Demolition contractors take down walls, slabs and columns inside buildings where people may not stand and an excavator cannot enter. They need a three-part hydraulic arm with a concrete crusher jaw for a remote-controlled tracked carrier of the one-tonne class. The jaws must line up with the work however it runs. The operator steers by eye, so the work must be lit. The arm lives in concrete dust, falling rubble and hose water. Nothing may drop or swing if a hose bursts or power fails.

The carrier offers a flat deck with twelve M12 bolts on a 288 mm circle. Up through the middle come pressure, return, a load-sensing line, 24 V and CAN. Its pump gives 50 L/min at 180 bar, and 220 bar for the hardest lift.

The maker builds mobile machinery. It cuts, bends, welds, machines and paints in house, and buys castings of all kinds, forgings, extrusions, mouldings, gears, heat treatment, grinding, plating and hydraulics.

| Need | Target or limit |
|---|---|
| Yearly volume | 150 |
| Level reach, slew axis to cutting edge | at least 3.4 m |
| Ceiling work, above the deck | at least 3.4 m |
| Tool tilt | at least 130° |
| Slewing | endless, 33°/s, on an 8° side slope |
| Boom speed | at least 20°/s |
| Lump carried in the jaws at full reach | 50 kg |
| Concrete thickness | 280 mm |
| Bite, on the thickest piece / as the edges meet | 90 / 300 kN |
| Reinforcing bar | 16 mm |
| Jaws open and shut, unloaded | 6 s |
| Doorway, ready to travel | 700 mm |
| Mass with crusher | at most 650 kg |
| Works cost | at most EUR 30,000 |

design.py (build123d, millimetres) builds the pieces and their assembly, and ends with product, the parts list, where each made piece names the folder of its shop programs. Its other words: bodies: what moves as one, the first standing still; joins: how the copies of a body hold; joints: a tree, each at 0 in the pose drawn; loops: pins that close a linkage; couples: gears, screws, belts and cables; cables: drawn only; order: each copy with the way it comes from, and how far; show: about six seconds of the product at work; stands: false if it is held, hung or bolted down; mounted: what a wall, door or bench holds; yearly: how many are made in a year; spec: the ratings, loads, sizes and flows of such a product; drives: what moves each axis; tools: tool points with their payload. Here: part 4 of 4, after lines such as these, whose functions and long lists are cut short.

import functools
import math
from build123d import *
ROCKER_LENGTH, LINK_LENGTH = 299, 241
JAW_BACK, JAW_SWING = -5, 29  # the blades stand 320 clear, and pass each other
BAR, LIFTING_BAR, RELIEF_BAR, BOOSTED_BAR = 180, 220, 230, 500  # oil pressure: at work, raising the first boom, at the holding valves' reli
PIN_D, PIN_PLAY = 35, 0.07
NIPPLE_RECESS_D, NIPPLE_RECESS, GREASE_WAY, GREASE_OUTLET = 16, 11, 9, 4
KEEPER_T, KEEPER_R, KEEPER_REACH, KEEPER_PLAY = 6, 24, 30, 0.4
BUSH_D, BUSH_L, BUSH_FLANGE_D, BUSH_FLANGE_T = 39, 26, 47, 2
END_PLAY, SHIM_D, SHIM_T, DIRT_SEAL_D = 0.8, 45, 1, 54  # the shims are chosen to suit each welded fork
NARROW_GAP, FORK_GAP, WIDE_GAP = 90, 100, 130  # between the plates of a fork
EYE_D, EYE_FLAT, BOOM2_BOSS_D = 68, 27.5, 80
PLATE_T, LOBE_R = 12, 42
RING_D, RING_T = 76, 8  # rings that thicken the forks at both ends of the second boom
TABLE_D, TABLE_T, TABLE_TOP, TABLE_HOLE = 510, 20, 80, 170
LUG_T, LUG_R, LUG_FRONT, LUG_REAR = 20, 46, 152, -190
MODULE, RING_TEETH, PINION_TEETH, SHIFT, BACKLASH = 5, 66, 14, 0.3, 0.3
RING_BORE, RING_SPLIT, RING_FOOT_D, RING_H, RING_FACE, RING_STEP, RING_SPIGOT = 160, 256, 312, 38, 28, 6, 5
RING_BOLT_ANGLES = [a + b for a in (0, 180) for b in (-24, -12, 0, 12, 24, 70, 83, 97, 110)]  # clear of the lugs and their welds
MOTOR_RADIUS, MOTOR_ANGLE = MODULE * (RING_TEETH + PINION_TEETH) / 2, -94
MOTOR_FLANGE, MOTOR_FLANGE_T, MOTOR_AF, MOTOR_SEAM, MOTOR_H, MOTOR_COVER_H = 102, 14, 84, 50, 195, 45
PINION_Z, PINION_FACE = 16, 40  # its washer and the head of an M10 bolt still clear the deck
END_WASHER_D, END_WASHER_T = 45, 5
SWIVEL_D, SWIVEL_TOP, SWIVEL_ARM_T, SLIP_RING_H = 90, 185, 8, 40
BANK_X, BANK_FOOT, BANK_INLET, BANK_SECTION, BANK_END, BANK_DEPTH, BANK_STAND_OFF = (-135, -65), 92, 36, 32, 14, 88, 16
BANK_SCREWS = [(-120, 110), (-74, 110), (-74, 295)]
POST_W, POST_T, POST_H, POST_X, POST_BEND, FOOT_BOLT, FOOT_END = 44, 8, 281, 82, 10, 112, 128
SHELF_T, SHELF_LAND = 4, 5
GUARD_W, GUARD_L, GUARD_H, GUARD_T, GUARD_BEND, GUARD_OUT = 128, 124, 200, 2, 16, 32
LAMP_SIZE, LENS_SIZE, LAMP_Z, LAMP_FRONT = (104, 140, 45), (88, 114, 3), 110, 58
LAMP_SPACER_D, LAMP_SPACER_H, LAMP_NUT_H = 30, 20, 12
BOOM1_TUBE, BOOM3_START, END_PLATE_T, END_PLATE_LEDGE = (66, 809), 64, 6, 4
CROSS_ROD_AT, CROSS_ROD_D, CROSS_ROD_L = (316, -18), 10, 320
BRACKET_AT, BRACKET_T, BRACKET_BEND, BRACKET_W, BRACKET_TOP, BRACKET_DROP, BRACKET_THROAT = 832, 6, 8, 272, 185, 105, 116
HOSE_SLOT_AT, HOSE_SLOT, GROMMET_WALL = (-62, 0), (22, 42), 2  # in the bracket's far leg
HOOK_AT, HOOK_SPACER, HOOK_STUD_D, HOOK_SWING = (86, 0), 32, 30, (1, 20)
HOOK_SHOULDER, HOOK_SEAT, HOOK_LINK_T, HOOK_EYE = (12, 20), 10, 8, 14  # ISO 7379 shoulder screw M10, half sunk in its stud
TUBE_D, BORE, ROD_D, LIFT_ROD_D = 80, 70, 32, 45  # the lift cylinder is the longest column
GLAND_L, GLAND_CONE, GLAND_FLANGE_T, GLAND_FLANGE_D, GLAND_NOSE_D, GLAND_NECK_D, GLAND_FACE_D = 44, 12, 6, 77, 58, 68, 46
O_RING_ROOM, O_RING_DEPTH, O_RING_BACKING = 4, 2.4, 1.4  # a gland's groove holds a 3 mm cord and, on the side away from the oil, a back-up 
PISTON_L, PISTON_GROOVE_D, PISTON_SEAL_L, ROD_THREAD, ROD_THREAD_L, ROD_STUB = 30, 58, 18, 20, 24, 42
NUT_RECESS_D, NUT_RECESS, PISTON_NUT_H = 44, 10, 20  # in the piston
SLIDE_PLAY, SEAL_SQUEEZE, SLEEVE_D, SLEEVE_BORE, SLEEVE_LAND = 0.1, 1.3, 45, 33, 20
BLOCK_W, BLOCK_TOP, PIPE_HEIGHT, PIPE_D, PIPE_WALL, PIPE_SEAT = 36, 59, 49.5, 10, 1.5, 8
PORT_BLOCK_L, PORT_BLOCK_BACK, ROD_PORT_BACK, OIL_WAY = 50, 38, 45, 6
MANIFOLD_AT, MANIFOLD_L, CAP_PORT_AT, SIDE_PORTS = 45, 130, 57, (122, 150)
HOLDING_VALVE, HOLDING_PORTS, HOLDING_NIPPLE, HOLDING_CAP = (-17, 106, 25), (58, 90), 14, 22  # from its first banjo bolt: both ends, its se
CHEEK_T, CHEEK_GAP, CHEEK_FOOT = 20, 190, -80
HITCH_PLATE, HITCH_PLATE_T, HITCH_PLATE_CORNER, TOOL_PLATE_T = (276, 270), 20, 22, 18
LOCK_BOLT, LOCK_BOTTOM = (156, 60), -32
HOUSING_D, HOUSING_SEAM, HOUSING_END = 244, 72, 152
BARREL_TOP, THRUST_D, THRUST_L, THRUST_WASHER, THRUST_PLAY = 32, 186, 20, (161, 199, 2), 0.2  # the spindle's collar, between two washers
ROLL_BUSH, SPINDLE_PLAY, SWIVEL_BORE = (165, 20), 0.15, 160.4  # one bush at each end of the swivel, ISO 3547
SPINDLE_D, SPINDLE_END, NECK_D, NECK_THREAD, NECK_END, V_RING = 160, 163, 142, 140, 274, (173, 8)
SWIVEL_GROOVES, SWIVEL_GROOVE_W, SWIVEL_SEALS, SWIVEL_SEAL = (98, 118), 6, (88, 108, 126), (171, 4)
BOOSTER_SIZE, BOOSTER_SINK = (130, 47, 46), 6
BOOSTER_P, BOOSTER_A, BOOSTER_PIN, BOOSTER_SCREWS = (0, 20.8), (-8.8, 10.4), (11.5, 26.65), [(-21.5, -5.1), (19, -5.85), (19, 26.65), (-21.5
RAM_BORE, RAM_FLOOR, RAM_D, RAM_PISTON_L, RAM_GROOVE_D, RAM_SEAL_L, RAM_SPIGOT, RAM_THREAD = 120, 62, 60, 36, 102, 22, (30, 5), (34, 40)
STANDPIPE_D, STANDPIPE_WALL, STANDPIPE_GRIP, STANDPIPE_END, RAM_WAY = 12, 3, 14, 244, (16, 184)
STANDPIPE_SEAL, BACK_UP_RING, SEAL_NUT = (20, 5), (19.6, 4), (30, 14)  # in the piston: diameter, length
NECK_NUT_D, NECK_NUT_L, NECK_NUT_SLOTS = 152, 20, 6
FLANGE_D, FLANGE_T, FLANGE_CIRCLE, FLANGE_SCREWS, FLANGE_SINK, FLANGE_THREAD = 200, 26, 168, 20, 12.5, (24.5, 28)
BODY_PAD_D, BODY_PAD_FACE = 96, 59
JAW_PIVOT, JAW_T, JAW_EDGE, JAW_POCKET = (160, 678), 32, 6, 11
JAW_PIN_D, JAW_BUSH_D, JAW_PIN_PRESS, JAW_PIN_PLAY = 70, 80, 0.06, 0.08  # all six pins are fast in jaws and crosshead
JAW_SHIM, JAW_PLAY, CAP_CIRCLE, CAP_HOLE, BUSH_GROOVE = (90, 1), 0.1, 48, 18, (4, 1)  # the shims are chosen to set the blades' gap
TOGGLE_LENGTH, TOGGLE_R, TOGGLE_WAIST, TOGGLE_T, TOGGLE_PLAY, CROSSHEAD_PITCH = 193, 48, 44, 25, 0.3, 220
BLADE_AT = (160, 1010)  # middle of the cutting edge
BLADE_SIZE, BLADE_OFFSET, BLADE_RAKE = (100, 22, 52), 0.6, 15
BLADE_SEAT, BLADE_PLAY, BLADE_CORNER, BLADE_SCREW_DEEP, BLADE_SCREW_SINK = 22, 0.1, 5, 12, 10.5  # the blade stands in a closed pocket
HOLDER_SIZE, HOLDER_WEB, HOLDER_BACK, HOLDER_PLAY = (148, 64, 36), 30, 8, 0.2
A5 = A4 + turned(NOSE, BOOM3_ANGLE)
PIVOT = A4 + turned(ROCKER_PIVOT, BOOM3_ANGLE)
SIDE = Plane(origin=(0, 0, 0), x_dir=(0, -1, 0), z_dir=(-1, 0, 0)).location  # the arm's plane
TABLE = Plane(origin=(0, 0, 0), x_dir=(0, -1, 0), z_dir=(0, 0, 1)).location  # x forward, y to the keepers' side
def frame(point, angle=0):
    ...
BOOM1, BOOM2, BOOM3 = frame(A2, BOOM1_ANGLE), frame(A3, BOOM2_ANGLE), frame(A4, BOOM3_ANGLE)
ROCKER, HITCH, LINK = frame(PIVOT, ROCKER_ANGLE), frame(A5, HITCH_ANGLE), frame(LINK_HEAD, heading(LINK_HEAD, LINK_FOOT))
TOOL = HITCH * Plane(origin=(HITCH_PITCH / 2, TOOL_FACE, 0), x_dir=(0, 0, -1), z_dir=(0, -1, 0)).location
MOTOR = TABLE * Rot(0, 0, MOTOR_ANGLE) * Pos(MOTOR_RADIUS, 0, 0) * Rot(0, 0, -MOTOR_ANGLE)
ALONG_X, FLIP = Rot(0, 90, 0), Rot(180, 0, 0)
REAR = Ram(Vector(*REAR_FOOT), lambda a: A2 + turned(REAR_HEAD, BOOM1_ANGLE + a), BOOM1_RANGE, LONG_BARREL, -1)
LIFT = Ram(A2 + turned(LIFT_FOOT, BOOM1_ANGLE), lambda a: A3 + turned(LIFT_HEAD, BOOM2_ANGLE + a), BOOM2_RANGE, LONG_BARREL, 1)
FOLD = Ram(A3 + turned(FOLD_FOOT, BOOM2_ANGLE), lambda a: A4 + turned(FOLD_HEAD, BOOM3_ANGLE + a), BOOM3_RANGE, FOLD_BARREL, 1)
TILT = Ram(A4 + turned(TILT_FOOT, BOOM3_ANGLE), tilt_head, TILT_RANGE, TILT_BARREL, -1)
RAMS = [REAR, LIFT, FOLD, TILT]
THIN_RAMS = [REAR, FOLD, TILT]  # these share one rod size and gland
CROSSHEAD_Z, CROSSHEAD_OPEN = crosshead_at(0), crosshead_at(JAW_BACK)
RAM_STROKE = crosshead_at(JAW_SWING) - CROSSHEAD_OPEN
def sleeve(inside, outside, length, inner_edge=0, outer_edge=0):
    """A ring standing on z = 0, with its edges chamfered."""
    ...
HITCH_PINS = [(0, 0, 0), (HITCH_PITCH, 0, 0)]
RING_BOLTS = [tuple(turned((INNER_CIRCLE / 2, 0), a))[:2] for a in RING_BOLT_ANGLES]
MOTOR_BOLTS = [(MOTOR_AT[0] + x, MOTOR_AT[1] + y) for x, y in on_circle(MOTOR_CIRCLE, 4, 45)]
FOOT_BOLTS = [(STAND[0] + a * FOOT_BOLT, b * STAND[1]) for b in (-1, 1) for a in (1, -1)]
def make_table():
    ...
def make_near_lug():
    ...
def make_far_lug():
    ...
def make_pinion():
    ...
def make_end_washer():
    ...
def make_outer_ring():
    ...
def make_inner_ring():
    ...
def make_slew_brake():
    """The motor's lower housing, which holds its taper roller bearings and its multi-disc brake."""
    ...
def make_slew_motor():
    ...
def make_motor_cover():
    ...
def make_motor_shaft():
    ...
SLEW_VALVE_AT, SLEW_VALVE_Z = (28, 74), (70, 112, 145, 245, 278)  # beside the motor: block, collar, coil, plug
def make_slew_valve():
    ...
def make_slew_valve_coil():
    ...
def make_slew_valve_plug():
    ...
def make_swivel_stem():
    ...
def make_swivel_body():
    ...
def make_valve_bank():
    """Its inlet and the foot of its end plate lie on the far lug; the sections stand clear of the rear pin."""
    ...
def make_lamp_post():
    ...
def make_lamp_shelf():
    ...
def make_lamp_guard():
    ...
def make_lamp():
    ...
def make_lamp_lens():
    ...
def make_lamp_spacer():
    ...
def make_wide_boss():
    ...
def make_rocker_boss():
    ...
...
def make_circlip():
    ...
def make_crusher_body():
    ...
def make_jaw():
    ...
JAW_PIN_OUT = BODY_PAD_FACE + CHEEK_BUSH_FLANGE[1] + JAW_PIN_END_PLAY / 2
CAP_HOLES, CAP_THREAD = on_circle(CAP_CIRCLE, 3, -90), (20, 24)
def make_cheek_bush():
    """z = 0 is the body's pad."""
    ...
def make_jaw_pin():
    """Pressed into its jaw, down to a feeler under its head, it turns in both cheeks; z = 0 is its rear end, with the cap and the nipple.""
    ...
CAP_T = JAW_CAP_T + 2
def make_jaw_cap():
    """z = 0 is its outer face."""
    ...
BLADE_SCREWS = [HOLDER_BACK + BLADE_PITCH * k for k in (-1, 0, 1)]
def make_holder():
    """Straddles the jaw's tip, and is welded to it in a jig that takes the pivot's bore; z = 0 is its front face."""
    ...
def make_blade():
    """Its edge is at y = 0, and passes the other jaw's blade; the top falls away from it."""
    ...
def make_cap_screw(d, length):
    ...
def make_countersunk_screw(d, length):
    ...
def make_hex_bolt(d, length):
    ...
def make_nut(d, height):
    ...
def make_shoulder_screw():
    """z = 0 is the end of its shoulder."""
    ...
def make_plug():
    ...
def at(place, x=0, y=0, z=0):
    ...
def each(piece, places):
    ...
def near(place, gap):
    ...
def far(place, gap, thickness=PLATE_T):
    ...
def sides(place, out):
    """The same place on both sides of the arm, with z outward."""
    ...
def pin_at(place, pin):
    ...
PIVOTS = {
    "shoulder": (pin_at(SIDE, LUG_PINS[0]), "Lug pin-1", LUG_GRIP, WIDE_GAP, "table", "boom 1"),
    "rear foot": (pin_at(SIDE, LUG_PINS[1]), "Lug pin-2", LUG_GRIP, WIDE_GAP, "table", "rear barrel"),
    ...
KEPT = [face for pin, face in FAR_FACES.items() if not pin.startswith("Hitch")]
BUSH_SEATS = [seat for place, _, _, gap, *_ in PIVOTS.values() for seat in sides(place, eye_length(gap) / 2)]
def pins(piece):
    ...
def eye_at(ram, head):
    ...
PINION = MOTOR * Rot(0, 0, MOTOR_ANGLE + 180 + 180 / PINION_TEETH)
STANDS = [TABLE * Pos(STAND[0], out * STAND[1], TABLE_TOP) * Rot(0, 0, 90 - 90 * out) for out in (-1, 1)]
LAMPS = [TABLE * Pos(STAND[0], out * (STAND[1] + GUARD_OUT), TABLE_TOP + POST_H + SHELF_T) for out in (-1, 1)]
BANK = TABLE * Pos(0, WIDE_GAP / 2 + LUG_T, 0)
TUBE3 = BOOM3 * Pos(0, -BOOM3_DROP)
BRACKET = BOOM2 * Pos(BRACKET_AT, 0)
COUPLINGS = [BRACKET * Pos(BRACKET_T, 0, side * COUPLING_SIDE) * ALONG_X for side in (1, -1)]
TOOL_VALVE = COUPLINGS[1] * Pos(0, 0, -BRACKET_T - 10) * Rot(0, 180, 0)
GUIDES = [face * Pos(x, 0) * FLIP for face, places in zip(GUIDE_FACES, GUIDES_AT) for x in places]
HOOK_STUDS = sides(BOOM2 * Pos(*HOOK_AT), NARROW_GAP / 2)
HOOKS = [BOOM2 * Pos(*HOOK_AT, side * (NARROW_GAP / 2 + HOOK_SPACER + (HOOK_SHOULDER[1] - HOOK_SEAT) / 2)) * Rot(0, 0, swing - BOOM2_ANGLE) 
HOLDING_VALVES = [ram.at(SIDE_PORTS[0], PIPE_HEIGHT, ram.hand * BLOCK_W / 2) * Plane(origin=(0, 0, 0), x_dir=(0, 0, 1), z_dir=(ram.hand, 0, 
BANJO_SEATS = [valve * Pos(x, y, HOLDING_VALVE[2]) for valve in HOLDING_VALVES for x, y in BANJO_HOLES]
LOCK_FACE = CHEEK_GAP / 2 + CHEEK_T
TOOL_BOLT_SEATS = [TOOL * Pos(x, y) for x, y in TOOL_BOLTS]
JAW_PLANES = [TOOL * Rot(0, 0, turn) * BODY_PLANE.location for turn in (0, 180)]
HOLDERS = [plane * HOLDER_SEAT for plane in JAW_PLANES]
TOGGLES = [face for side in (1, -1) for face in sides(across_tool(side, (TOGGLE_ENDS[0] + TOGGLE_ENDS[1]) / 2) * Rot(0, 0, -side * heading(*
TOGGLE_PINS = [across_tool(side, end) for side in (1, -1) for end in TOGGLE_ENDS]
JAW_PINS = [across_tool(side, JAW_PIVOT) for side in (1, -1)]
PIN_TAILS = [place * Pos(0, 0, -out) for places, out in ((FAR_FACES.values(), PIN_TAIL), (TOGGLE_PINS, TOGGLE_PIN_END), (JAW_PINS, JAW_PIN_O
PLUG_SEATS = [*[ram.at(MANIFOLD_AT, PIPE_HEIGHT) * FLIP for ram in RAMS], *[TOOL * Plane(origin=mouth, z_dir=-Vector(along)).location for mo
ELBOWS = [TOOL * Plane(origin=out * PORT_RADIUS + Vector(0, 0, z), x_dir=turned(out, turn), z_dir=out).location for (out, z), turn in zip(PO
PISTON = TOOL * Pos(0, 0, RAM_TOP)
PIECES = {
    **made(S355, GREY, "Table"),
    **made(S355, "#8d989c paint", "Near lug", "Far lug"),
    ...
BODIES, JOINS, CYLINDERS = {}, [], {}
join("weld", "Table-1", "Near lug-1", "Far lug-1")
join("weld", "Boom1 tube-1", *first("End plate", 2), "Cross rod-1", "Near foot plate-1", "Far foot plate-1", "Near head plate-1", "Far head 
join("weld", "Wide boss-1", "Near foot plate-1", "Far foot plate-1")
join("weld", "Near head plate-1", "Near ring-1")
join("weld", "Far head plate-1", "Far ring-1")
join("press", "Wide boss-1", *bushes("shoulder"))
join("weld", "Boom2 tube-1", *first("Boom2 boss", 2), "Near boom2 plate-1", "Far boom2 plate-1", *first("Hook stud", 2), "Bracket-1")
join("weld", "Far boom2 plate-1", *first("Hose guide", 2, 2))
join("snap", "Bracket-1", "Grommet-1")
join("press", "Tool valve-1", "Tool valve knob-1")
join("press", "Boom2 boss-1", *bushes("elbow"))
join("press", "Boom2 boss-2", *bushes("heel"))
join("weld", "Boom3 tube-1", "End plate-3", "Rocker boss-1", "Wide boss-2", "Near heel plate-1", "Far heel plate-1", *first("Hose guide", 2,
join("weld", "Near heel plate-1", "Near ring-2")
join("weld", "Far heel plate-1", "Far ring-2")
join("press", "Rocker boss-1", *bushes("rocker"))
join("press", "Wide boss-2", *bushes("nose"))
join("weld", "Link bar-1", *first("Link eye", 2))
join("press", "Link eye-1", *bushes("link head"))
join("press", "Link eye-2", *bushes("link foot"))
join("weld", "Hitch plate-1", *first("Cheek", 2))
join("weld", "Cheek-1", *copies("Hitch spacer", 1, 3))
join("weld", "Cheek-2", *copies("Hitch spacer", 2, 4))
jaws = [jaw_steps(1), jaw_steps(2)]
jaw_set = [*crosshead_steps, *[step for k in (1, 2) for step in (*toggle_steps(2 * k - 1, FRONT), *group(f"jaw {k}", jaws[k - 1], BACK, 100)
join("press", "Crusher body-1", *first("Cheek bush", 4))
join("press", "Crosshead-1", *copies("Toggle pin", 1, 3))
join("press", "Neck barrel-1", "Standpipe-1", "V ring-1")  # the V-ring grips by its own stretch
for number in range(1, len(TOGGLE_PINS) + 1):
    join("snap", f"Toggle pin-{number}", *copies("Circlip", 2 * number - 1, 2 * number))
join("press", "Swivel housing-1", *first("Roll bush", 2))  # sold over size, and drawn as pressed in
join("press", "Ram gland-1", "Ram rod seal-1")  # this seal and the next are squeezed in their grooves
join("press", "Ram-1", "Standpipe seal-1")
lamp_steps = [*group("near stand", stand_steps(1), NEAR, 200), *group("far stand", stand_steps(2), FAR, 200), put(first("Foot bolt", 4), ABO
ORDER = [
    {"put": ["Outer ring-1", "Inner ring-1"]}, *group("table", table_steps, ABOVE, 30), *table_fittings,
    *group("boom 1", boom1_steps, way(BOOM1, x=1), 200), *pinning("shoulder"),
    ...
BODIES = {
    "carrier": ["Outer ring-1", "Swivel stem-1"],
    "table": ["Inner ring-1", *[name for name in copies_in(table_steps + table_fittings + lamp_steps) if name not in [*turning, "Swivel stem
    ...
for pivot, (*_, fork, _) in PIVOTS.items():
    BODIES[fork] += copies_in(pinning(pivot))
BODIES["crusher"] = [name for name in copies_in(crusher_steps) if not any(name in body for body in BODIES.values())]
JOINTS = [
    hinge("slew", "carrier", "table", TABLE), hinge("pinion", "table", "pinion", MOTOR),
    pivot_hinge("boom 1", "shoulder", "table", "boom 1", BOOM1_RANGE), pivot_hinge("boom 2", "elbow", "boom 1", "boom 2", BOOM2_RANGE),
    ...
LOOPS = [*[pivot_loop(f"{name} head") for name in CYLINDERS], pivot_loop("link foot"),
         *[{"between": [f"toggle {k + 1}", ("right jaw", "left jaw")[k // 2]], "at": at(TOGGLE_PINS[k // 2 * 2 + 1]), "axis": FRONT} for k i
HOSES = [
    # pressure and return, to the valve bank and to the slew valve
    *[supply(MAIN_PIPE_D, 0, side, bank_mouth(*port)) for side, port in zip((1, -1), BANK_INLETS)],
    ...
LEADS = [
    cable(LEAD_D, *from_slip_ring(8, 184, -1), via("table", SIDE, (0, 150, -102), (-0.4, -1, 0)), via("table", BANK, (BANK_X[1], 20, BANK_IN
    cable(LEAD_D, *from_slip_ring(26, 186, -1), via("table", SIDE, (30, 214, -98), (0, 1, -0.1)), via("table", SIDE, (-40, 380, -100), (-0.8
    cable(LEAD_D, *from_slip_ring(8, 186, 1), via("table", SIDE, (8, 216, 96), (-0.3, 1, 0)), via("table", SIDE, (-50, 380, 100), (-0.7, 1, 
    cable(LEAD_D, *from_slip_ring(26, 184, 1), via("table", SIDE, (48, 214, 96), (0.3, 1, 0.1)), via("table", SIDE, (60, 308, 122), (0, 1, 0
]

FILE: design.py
def cylinder_flows(k, ram):
    """From a cylinder's holding valve, through each banjo bolt, to its side of the piston."""
    rooms = at(ram.place, y=-22, z=CAP_PORT_AT), at(ram.place, y=-32, z=ram.barrel - ROD_PORT_BACK)
    return [{"of": "hydraulic oil", "bar": RELIEF_BAR, "in": at(seat, z=-HOLDING_VALVE[2] / 2), "out": room, "bore": 5} for seat, room in zip(BANJO_SEATS[2 * k:], rooms)]


# The closing line runs to the booster's P, and from its A to the ram; the opening line runs past its T and through the standpipe.
# The booster drains into the opening line, so it stalls if that line is blocked.
RAM_FLOWS = [{"of": "hydraulic oil", "bar": bar, "in": start_at, "out": end_at, "open": {"right jaw": JAW_SWING / 2}} for bar, start_at, end_at in (
    (BAR, at(ELBOWS[1], 24, 0, 17), at(TOOL * BOOSTER_SEAT, *BOOSTER_P, -4)),
    (BOOSTED_BAR, at(TOOL * BOOSTER_SEAT, *BOOSTER_A, -4), at(TOOL, y=RAM_BORE / 2 - 10, z=RAM_FLOOR + 10)),
    (BAR, at(ELBOWS[0], 24, 0, 17), at(TOOL, y=RAM_BORE / 2 - 10, z=RAM_FLOOR + RAM_STROKE + 10)))]

if __name__ == "__main__":
    assembly = Compound(children=[
        TABLE * Rot(0, 0, MOTOR_ANGLE) * make_outer_ring(),  # Outer ring-1
        TABLE * Pos(0, 0, TABLE_TOP - TABLE_T - RING_H) * make_inner_ring(),  # Inner ring-1
        TABLE * Pos(0, 0, TABLE_TOP - TABLE_T) * make_table(),  # Table-1
        near(SIDE, WIDE_GAP) * make_near_lug(),  # Near lug-1
        far(SIDE, WIDE_GAP, LUG_T) * make_far_lug(),  # Far lug-1
        *[TABLE * Pos(x, y, TABLE_TOP + SWIVEL_ARM_T * (angle == 180)) * make_cap_screw(12, 45) for (x, y), angle in zip(RING_BOLTS, RING_BOLT_ANGLES)],  # Ring bolt
        TABLE * make_swivel_stem(),  # Swivel stem-1
        TABLE * make_swivel_body(),  # Swivel body-1
        MOTOR * Pos(0, 0, TABLE_TOP) * make_slew_brake(),  # Slew brake-1
        MOTOR * Pos(0, 0, TABLE_TOP) * make_slew_motor(),  # Slew motor-1
        MOTOR * Pos(0, 0, TABLE_TOP + MOTOR_H) * make_motor_cover(),  # Motor cover-1
        MOTOR * Pos(0, 0, TABLE_TOP) * make_slew_valve(),  # Slew valve-1
        MOTOR * Pos(*SLEW_VALVE_AT, TABLE_TOP + SLEW_VALVE_Z[2]) * make_slew_valve_coil(),  # Slew valve coil-1
        MOTOR * Pos(*SLEW_VALVE_AT, TABLE_TOP + SLEW_VALVE_Z[3]) * make_slew_valve_plug(),  # Slew valve plug-1
        *[TABLE * Pos(x, y, TABLE_TOP + MOTOR_FLANGE_T) * make_cap_screw(12, 30) for x, y in MOTOR_BOLTS],  # Motor bolt
        PINION * make_motor_shaft(),  # Motor shaft-1
        PINION * Pos(0, 0, PINION_Z) * make_pinion(),  # Pinion-1
        PINION * Pos(0, 0, PINION_Z - END_WASHER_T) * make_end_washer(),  # End washer-1
        PINION * Pos(0, 0, PINION_Z - END_WASHER_T) * FLIP * make_hex_bolt(10, 25),  # Pinion bolt-1
        BANK * make_valve_bank(),  # Valve bank-1
        *[BANK * Pos(x, BANK_DEPTH, z) * Rot(-90, 0, 0) * make_cap_screw(8, 100) for x, z in BANK_SCREWS],  # Bank screw
        *each(make_lamp_post(), [stand * Rot(0, 0, turn) for stand in STANDS for turn in (0, 180)]),  # Lamp post
        *each(make_lamp_shelf(), [stand * Pos(0, 0, POST_H) for stand in STANDS]),  # Lamp shelf
        *each(make_lamp_guard(), [stand * Pos(0, GUARD_OUT, POST_H + SHELF_T) for stand in STANDS]),  # Lamp guard
        *each(make_lamp_spacer(), LAMPS),  # Lamp spacer
        *each(make_cap_screw(8, 35), [lamp * Pos(0, 0, -SHELF_T) * FLIP for lamp in LAMPS]),  # Lamp screw
        *each(make_lamp(), [lamp * Pos(0, 0, LAMP_SPACER_H) for lamp in LAMPS]),  # Lamp
        *each(make_lamp_lens(), [lamp * Pos(LAMP_FRONT, 0, LAMP_Z) for lamp in LAMPS]),  # Lamp lens
        *[TABLE * Pos(x, y, TABLE_TOP + POST_T) * make_hex_bolt(10, 25) for x, y in FOOT_BOLTS],  # Foot bolt
        BOOM1 * make_boom1_tube(),  # Boom1 tube-1
        BOOM2 * make_boom2_tube(),  # Boom2 tube-1
        TUBE3 * make_boom3_tube(),  # Boom3 tube-1
        *each(make_end_plate(), [place * Pos(x, 0) * ALONG_X for place, x in (
            (BOOM1, BOOM1_TUBE[0] - END_PLATE_T), (BOOM1, BOOM1_TUBE[1]), (TUBE3, BOOM3_START - END_PLATE_T))]),  # End plate
        *each(make_wide_boss(), [BOOM1, frame(A5)]),  # Wide boss
        frame(PIVOT) * make_rocker_boss(),  # Rocker boss-1
        *each(make_boom2_boss(), [BOOM2, BOOM3]),  # Boom2 boss
        BOOM1 * Pos(*CROSS_ROD_AT) * make_cross_rod(),  # Cross rod-1
        near(BOOM1, FORK_GAP) * make_near_foot_plate(),  # Near foot plate-1
        far(BOOM1, FORK_GAP) * make_far_foot_plate(),  # Far foot plate-1
        near(BOOM1, FORK_GAP) * make_near_head_plate(),  # Near head plate-1
        far(BOOM1, FORK_GAP) * make_far_head_plate(),  # Far head plate-1
        near(BOOM2, NARROW_GAP) * make_near_boom2_plate(),  # Near boom2 plate-1
        far(BOOM2, NARROW_GAP) * make_far_boom2_plate(),  # Far boom2 plate-1
        near(BOOM3, FORK_GAP) * make_near_heel_plate(),  # Near heel plate-1
        far(BOOM3, FORK_GAP) * make_far_heel_plate(),  # Far heel plate-1
        *each(make_near_ring(), [near(PIVOTS[pivot][0], FORK_GRIP) for pivot in ("elbow", "heel")]),  # Near ring
        *each(make_far_ring(), [far(PIVOTS[pivot][0], FORK_GRIP, RING_T) for pivot in ("elbow", "heel")]),  # Far ring
        BRACKET * make_bracket(),  # Bracket-1
        BRACKET * Pos(BRACKET_T / 2, *HOSE_SLOT_AT[::-1]) * Plane.YZ.location * make_grommet(),  # Grommet-1
        *each(make_coupling(), COUPLINGS),  # Coupling
        *each(make_nut(22, 8), [place * Pos(0, 0, -BRACKET_T - 8) for place in COUPLINGS]),  # Coupling nut
        TOOL_VALVE * make_tool_valve(),  # Tool valve-1
        TOOL_VALVE * KNOB_SEAT * make_tool_valve_knob(),  # Tool valve knob-1
        *each(make_hose_guide(), GUIDES),  # Hose guide
        *each(make_hook_stud(), HOOK_STUDS),  # Hook stud
        *each(make_hook_link(), HOOKS),  # Hook link
        *each(make_hook(), HOOKS),  # Hook
        *each(make_shoulder_screw(), [stud * Pos(0, 0, HOOK_SPACER - HOOK_SEAT) for stud in HOOK_STUDS]),  # Hook bolt
        near(ROCKER, WIDE_GAP) * make_near_rocker(),  # Near rocker-1
        far(ROCKER, WIDE_GAP) * make_far_rocker(),  # Far rocker-1
        LINK * make_link_bar(),  # Link bar-1
        *each(make_wide_eye(), [LINK, LINK * Pos(LINK_LENGTH, 0) * Rot(0, 0, 180)]),  # Link eye
        *each(make_lug_pin(), pins("Lug")),  # Lug pin
        *each(make_fork_pin(), pins("Fork")),  # Fork pin
        *each(make_boom_pin(), pins("Boom")),  # Boom pin
        *each(make_narrow_pin(), pins("Narrow")),  # Narrow pin
        *each(make_rocker_pin(), pins("Rocker")),  # Rocker pin
        *each(make_keeper(), [face * Pos(0, 0, -KEEPER_T) for face in KEPT]),  # Keeper
        *[face * Pos(KEEPER_REACH, 0, -KEEPER_T) * FLIP * make_cap_screw(8, 16) for face in KEPT],  # Keeper screw
        *each(make_nipple(), [tail * Pos(0, 0, NIPPLE_RECESS) * FLIP for tail in PIN_TAILS]),  # Nipple
        *each(make_bush(), BUSH_SEATS),  # Bush
        *each(sleeve(PIN_D, SHIM_D, SHIM_T), [seat * Pos(0, 0, BUSH_FLANGE_T) for seat in BUSH_SEATS]),  # Shim
        *each(make_dirt_seal(), BUSH_SEATS),  # Dirt seal
        *each(make_wide_eye(), [eye_at(REAR, False), eye_at(TILT, True)]),  # Wide eye
        *each(make_eye(), [eye_at(LIFT, False), eye_at(REAR, True), eye_at(TILT, False), eye_at(FOLD, True)]),  # Eye
        *each(make_narrow_eye(), [eye_at(LIFT, True), eye_at(FOLD, False)]),  # Narrow eye
        *each(make_cylinder_base(), [ram.at(EYE_FLAT) for ram in RAMS]),  # Cylinder base
        *each(make_long_tube(), [REAR.place, LIFT.place]),  # Long tube
        FOLD.place * make_fold_tube(),  # Fold tube-1
        TILT.place * make_tilt_tube(),  # Tilt tube-1
        *each(make_left_manifold(), [REAR.at(MANIFOLD_AT), TILT.at(MANIFOLD_AT)]),  # Left manifold
        *each(make_right_manifold(), [LIFT.at(MANIFOLD_AT), FOLD.at(MANIFOLD_AT)]),  # Right manifold
        *each(make_plug(), PLUG_SEATS),  # Plug
        *each(make_holding_valve(), HOLDING_VALVES),  # Holding valve
        *each(make_banjo_bolt(), BANJO_SEATS),  # Banjo bolt
        *each(make_long_pipe(), [REAR.at(PIPE_START, PIPE_HEIGHT), LIFT.at(PIPE_START, PIPE_HEIGHT)]),  # Long pipe
        FOLD.at(PIPE_START, PIPE_HEIGHT) * make_fold_pipe(),  # Fold pipe-1
        TILT.at(PIPE_START, PIPE_HEIGHT) * make_tilt_pipe(),  # Tilt pipe-1
        *each(make_port_block(), [ram.at(ram.barrel - PORT_BLOCK_BACK - PORT_BLOCK_L) for ram in RAMS]),  # Port block
        *each(make_gland(), [ram.at(ram.barrel) for ram in THIN_RAMS]),  # Gland
        LIFT.at(LIFT.barrel) * make_lift_gland(),  # Lift gland-1
        *each(make_gland_nut(), [ram.at(ram.barrel - GLAND_CONE) for ram in RAMS]),  # Gland nut
        *each(o_ring(65, 3), [ram.at(ram.barrel + GLAND_GROOVES["o_ring"][0] + O_RING_ROOM / 2) for ram in RAMS]),  # Gland O-ring
        *each(seal_backing(BORE), [ram.at(ram.barrel + GLAND_GROOVES["o_ring"][0] + O_RING_ROOM) for ram in RAMS]),  # Gland back-up ring
        *each(cup_seal(ROD_D, 42, 7, SEAL_SQUEEZE), [ram.at(ram.barrel + GLAND_GROOVES["seal"][0] + 8) * FLIP for ram in THIN_RAMS]),  # Rod seal
        LIFT.at(LIFT.barrel + GLAND_GROOVES["seal"][0] + 8) * FLIP * cup_seal(LIFT_ROD_D, 55, 7, SEAL_SQUEEZE),  # Lift rod seal-1
        *each(wiper(ROD_D), [ram.at(ram.barrel + GLAND_GROOVES["wiper"][0]) for ram in THIN_RAMS]),  # Wiper
        LIFT.at(LIFT.barrel + GLAND_GROOVES["wiper"][0]) * wiper(LIFT_ROD_D),  # Lift wiper-1
        REAR.at(REAR.tail) * make_rear_rod(),  # Rear rod-1
        LIFT.at(LIFT.tail) * make_lift_rod(),  # Lift rod-1
        FOLD.at(FOLD.tail) * make_fold_rod(),  # Fold rod-1
        TILT.at(TILT.tail) * make_tilt_rod(),  # Tilt rod-1
        REAR.at(REAR.tail + ROD_STUB) * make_rear_sleeve(),  # Rear sleeve-1
        LIFT.at(LIFT.tail + ROD_STUB) * make_lift_sleeve(),  # Lift sleeve-1
        *each(make_piston(), [ram.at(ram.tail + ROD_STUB - PISTON_L) for ram in RAMS]),  # Piston
        *each(piston_seal(PISTON_GROOVE_D, BORE, PISTON_SEAL_L), [ram.at(ram.tail + ROD_STUB - (PISTON_L + PISTON_SEAL_L) / 2) for ram in RAMS]),  # Piston seal
        *each(o_ring(20, 3), [ram.at(ram.tail + ROD_STUB - PISTON_L + PISTON_RING_GROOVE[0] + 2) for ram in RAMS]),  # Piston O-ring
        *each(make_nut(20, PISTON_NUT_H), [ram.at(ram.tail + ROD_STUB - PISTON_L + NUT_RECESS - PISTON_NUT_H) for ram in RAMS]),  # Piston nut
        *each(make_cheek(), [near(HITCH, CHEEK_GAP), far(HITCH, CHEEK_GAP, CHEEK_T)]),  # Cheek
        *each(make_hitch_spacer(), [side for pin in HITCH_PINS for side in sides(pin_at(HITCH, pin), WIDE_GAP / 2)]),  # Hitch spacer
        TOOL * Pos(0, 0, -TOOL_PLATE_T - HITCH_PLATE_T) * make_hitch_plate(),  # Hitch plate-1
        *each(make_hitch_pin(), [pin_at(HITCH, pin) for pin in HITCH_PINS]),  # Hitch pin
        *each(make_lock_plate(), [near(HITCH, 2 * LOCK_FACE), far(HITCH, 2 * LOCK_FACE)]),  # Lock plate
        *[side * make_hex_bolt(16, 30) for side in sides(HITCH * Pos(*LOCK_BOLT), LOCK_FACE + PLATE_T)],  # Lock bolt
        *each(make_lock_rail(), sides(HITCH * Pos(*RAIL_MIDDLE), LOCK_FACE)),  # Lock rail
        *[sides(HITCH * Pos(*screw), LOCK_FACE + PLATE_T)[k] * make_cap_screw(8, 25) for k in (0, 1) for screw in RAIL_SCREWS],  # Rail screw
        TOOL * Pos(0, 0, -TOOL_PLATE_T) * make_tool_plate(),  # Tool plate-1
        *each(sleeve(17, 30, 3), TOOL_BOLT_SEATS),  # Tool washer
        *each(make_cap_screw(16, 40), [seat * Pos(0, 0, 3) for seat in TOOL_BOLT_SEATS]),  # Tool bolt
        TOOL * make_upper_housing(),  # Upper housing-1
        TOOL * make_swivel_housing(),  # Swivel housing-1
        *[TOOL * Pos(x, y, HOUSING_SINK - TOOL_PLATE_T) * FLIP * make_cap_screw(10, 100) for x, y in HOUSING_HOLES],  # Housing screw
        *each(sleeve(SPINDLE_D - SEAL_SQUEEZE, *SWIVEL_SEAL), [TOOL * Pos(0, 0, z - SWIVEL_SEAL[1] / 2) for z in SWIVEL_SEALS]),  # Rotary seal
        *each(make_rotary_backing(), [TOOL * Pos(0, 0, z - O_RING_BACKING / 2) for z in SEAL_BACKINGS]),  # Rotary back-up ring
        *each(make_elbow(), ELBOWS),  # Elbow
        *each(sleeve(SPINDLE_D, *ROLL_BUSH, 0.5, 0.8), [TOOL * Pos(0, 0, z) for z in ROLL_BUSHES]),  # Roll bush
        *each(make_thrust_washer(), [TOOL * Pos(0, 0, z) for z in (THRUST_FACE, BARREL_TOP + THRUST_L)]),  # Thrust washer
        TOOL * Pos(0, 0, HOUSING_END) * make_v_ring(),  # V ring-1
        TOOL * BOOSTER_SEAT * make_booster(),  # Booster-1
        *[TOOL * BOOSTER_SEAT * Pos(x, y, BOOSTER_SINK - BOOSTER_SIZE[2]) * FLIP * make_cap_screw(5, 50) for x, y in BOOSTER_SCREWS],  # Booster screw
        TOOL * make_neck_barrel(),  # Neck barrel-1
        TOOL * Pos(0, 0, STANDPIPE_START) * make_standpipe(),  # Standpipe-1
        TOOL * Pos(0, 0, FLANGE_TOP - NECK_NUT_L) * make_neck_nut(),  # Neck nut-1
        TOOL * Pos(0, 0, FLANGE_TOP) * make_neck_flange(),  # Neck flange-1
        *[TOOL * Pos(x, y, FLANGE_TOP + FLANGE_SINK) * FLIP * make_cap_screw(12, 35) for x, y in FLANGE_HOLES],  # Flange screw
        TOOL * make_ram_gland(),  # Ram gland-1
        TOOL * Pos(0, 0, RAM_GLAND_GROOVES["o_ring"][0] + O_RING_ROOM / 2) * o_ring(115, 3),  # Ram O-ring-1
        TOOL * Pos(0, 0, RAM_GLAND_GROOVES["o_ring"][0] + O_RING_ROOM) * seal_backing(RAM_BORE),  # Ram back-up ring-1
        TOOL * Pos(0, 0, RAM_GLAND_GROOVES["seal"][0] + 8) * FLIP * cup_seal(RAM_D, 70, 7, SEAL_SQUEEZE),  # Ram rod seal-1
        TOOL * Pos(0, 0, RAM_GLAND_GROOVES["wiper"][0]) * wiper(RAM_D),  # Ram wiper-1
        PISTON * make_ram(),  # Ram-1
        PISTON * Pos(0, 0, (RAM_PISTON_L - RAM_SEAL_L) / 2) * piston_seal(RAM_GROOVE_D, RAM_BORE, RAM_SEAL_L),  # Ram seal-1
        PISTON * Pos(0, 0, SEAL_FLOOR - BACK_UP_RING[1]) * make_back_up_ring(),  # Back up ring-1
        PISTON * Pos(0, 0, SEAL_FLOOR - BACK_UP_RING[1] - STANDPIPE_SEAL[1]) * sleeve(STANDPIPE_D - SEAL_SQUEEZE, *STANDPIPE_SEAL),  # Standpipe seal-1
        PISTON * make_seal_nut(),  # Seal nut-1
        JAW_PLANES[0] * Pos(0, CROSSHEAD_Z) * make_crosshead(),  # Crosshead-1
        TOOL * Pos(0, 0, CROSSHEAD_Z + TOGGLE_R) * make_cap_screw(20, 120),  # Ram screw-1
        *each(make_toggle(), TOGGLES),  # Toggle
        *each(greased_bush(TOGGLE_T), [place * Pos(end * TOGGLE_LENGTH / 2, 0) for place in TOGGLES for end in (1, -1)]),  # Toggle bush
        *each(make_toggle_pin(), TOGGLE_PINS),  # Toggle pin
        *each(make_circlip(), [side for place in TOGGLE_PINS for side in sides(place, TOGGLE_OUT + 0.05)]),  # Circlip
        TOOL * make_crusher_body(),  # Crusher body-1
        *each(make_cheek_bush(), [side for place in JAW_PINS for side in sides(place, BODY_PAD_FACE)]),  # Cheek bush
        *each(make_jaw_pin(), [place * Pos(0, 0, -JAW_PIN_OUT) for place in JAW_PINS]),  # Jaw pin

        *each(make_jaw_cap(), [place * Pos(0, 0, -JAW_PIN_OUT - CAP_T) for place in JAW_PINS]),  # Jaw cap
        *[place * Pos(x, y, -JAW_PIN_OUT - CAP_T) * FLIP * make_countersunk_screw(10, 25) for place in JAW_PINS for x, y in CAP_HOLES],  # Cap screw
        *each(make_jaw(), JAW_PLANES),  # Jaw
        *each(sleeve(JAW_PIN_D + 0.15, *JAW_SHIM), [side for place in JAW_PINS for side in sides(place, JAW_T / 2)]),  # Jaw shim
        *each(make_holder(), HOLDERS),  # Holder
        *each(make_blade(), [place * Pos(HOLDER_BACK, BLADE_OFFSET, -BLADE_SEAT) for place in HOLDERS]),  # Blade
        *[place * Plane.XZ.offset(HOLDER_SIZE[1] / 2 - BLADE_SCREW_SINK).location * Pos(x, -BLADE_SCREW_DEEP) * make_cap_screw(10, 40) for place in HOLDERS for x in BLADE_SCREWS],  # Blade screw
    ])

product = {
    "name": "Demolition robot arm with concrete crusher",
    "yearly": 150,
    "pieces": PIECES,
    "bodies": BODIES,
    "joins": JOINS,
    "joints": JOINTS,
    "loops": LOOPS,
    "couples": [{"follows": "pinion", "drive": "slew", "ratio": RING_TEETH / PINION_TEETH, "between": ["Pinion-1", "Outer ring-1"]}],
    # A cylinder's rated torque is the least that it lifts or bites with over its range, and its peak about the best; the jaws' figures allow for the friction of their greased pins.
    # The slew has its spring-applied brake; the arm's cylinders are held by their counterbalance valves, the jaws by the booster's pilot check valve.
    "drives": [
        {"joint": "slew", "by": ["Slew motor-1", "Motor shaft-1"], "rated": 2200, "peak": 2400, "speed": 33, "brake": True},
        {"joint": "boom 1", "by": ["Long tube-1", "Piston-1"], "rated": 13000, "peak": 16000, "speed": 20, "brake": True},
        {"joint": "boom 2", "by": ["Long tube-2", "Piston-2"], "rated": 14000, "peak": 19000, "speed": 20, "brake": True},
        {"joint": "boom 3", "by": ["Fold tube-1", "Piston-3"], "rated": 13000, "peak": 19000, "speed": 22, "brake": True},
        {"joint": "tilt", "by": ["Tilt tube-1", "Piston-4"], "rated": 4000, "peak": 8000, "speed": 40, "brake": True},
        {"joint": "right jaw", "by": ["Neck barrel-1", "Ram-1"], "rated": 36000, "peak": 100000, "speed": 14, "brake": True},
    ],
    "tools": [{"on": "Crusher body-1", "at": at(TOOL, z=BLADE_AT[1]), "payload_kg": 50}],
    # Oil: up to 50 L/min from the carrier's load-sensing pump, through the swivel to the valve bank and the slew valve. Each port is limited to BAR, but for the slew motor's (120 bar, by its shock valves) and the one that raises the first boom
    # (LIFTING_BAR); the booster raises it to BOOSTED_BAR in the jaws' cylinder. A cylinder that the work or another boom forces gives way at RELIEF_BAR.
    # Load sensing: each valve passes its highest load through a check valve to the swivel's third way, and so to the pump's controller, which bleeds the line when all spools are centred.
    # Valve rail: 24 V, fused 10 A in the carrier, through two ways of the slip ring; it feeds the bank's driver (ten 0.8 A pilot coils, five at once) and the slew valve's driver (1.3 A).
    # CAN: two ways of the slip ring, in the same two leads (4 x 1.5 mm2), from the carrier's controller and radio receiver. The operator steers by eye: there are no encoders.
    # Lamp rail: 24 V, switched and fused 5 A in the carrier, through two ways of the slip ring; one lead (2 x 1.5 mm2) to each 1.5 A lamp.
    # Stop: the carrier's stop relay, or loss of the radio link, opens the valve rail; all spools spring to their centres, the holding valves on the cylinders seat, and the slew brake's springs close it.
    "cables": HOSES + LEADS,
    "order": ORDER,
    "stands": False,
    "mounted": ["Outer ring-1", "Swivel stem-1"],
    "show": [
        {"light": True, "seconds": 0.3},
        {"move": {"slew": 40, "boom 1": -35, "boom 2": 15, "boom 3": 35, "tilt": 20, "roll": 90, "right jaw": JAW_BACK}, "seconds": 2.2},
        {"move": {"right jaw": JAW_SWING}, "seconds": 1.2},
        {"move": {"slew": -20, "boom 1": -15, "boom 2": -5, "boom 3": 10, "tilt": -30, "roll": 0}, "seconds": 1.8},
        {"move": {"right jaw": 0}, "seconds": 0.8},
        {"move": {"slew": 0, "boom 1": 0, "boom 2": 0, "boom 3": 0, "tilt": 0}, "seconds": 1.2},
    ],
    "spec": {
        "grams": 520000,
        "volts": 24,
        "flows": [*[flow for k, ram in enumerate(RAMS) for flow in cylinder_flows(k, ram)], *RAM_FLOWS],
        "loads": [{"in": "Long tube-1", "bar": RELIEF_BAR}, {"in": "Neck barrel-1", "bar": BOOSTED_BAR}],
    },
}
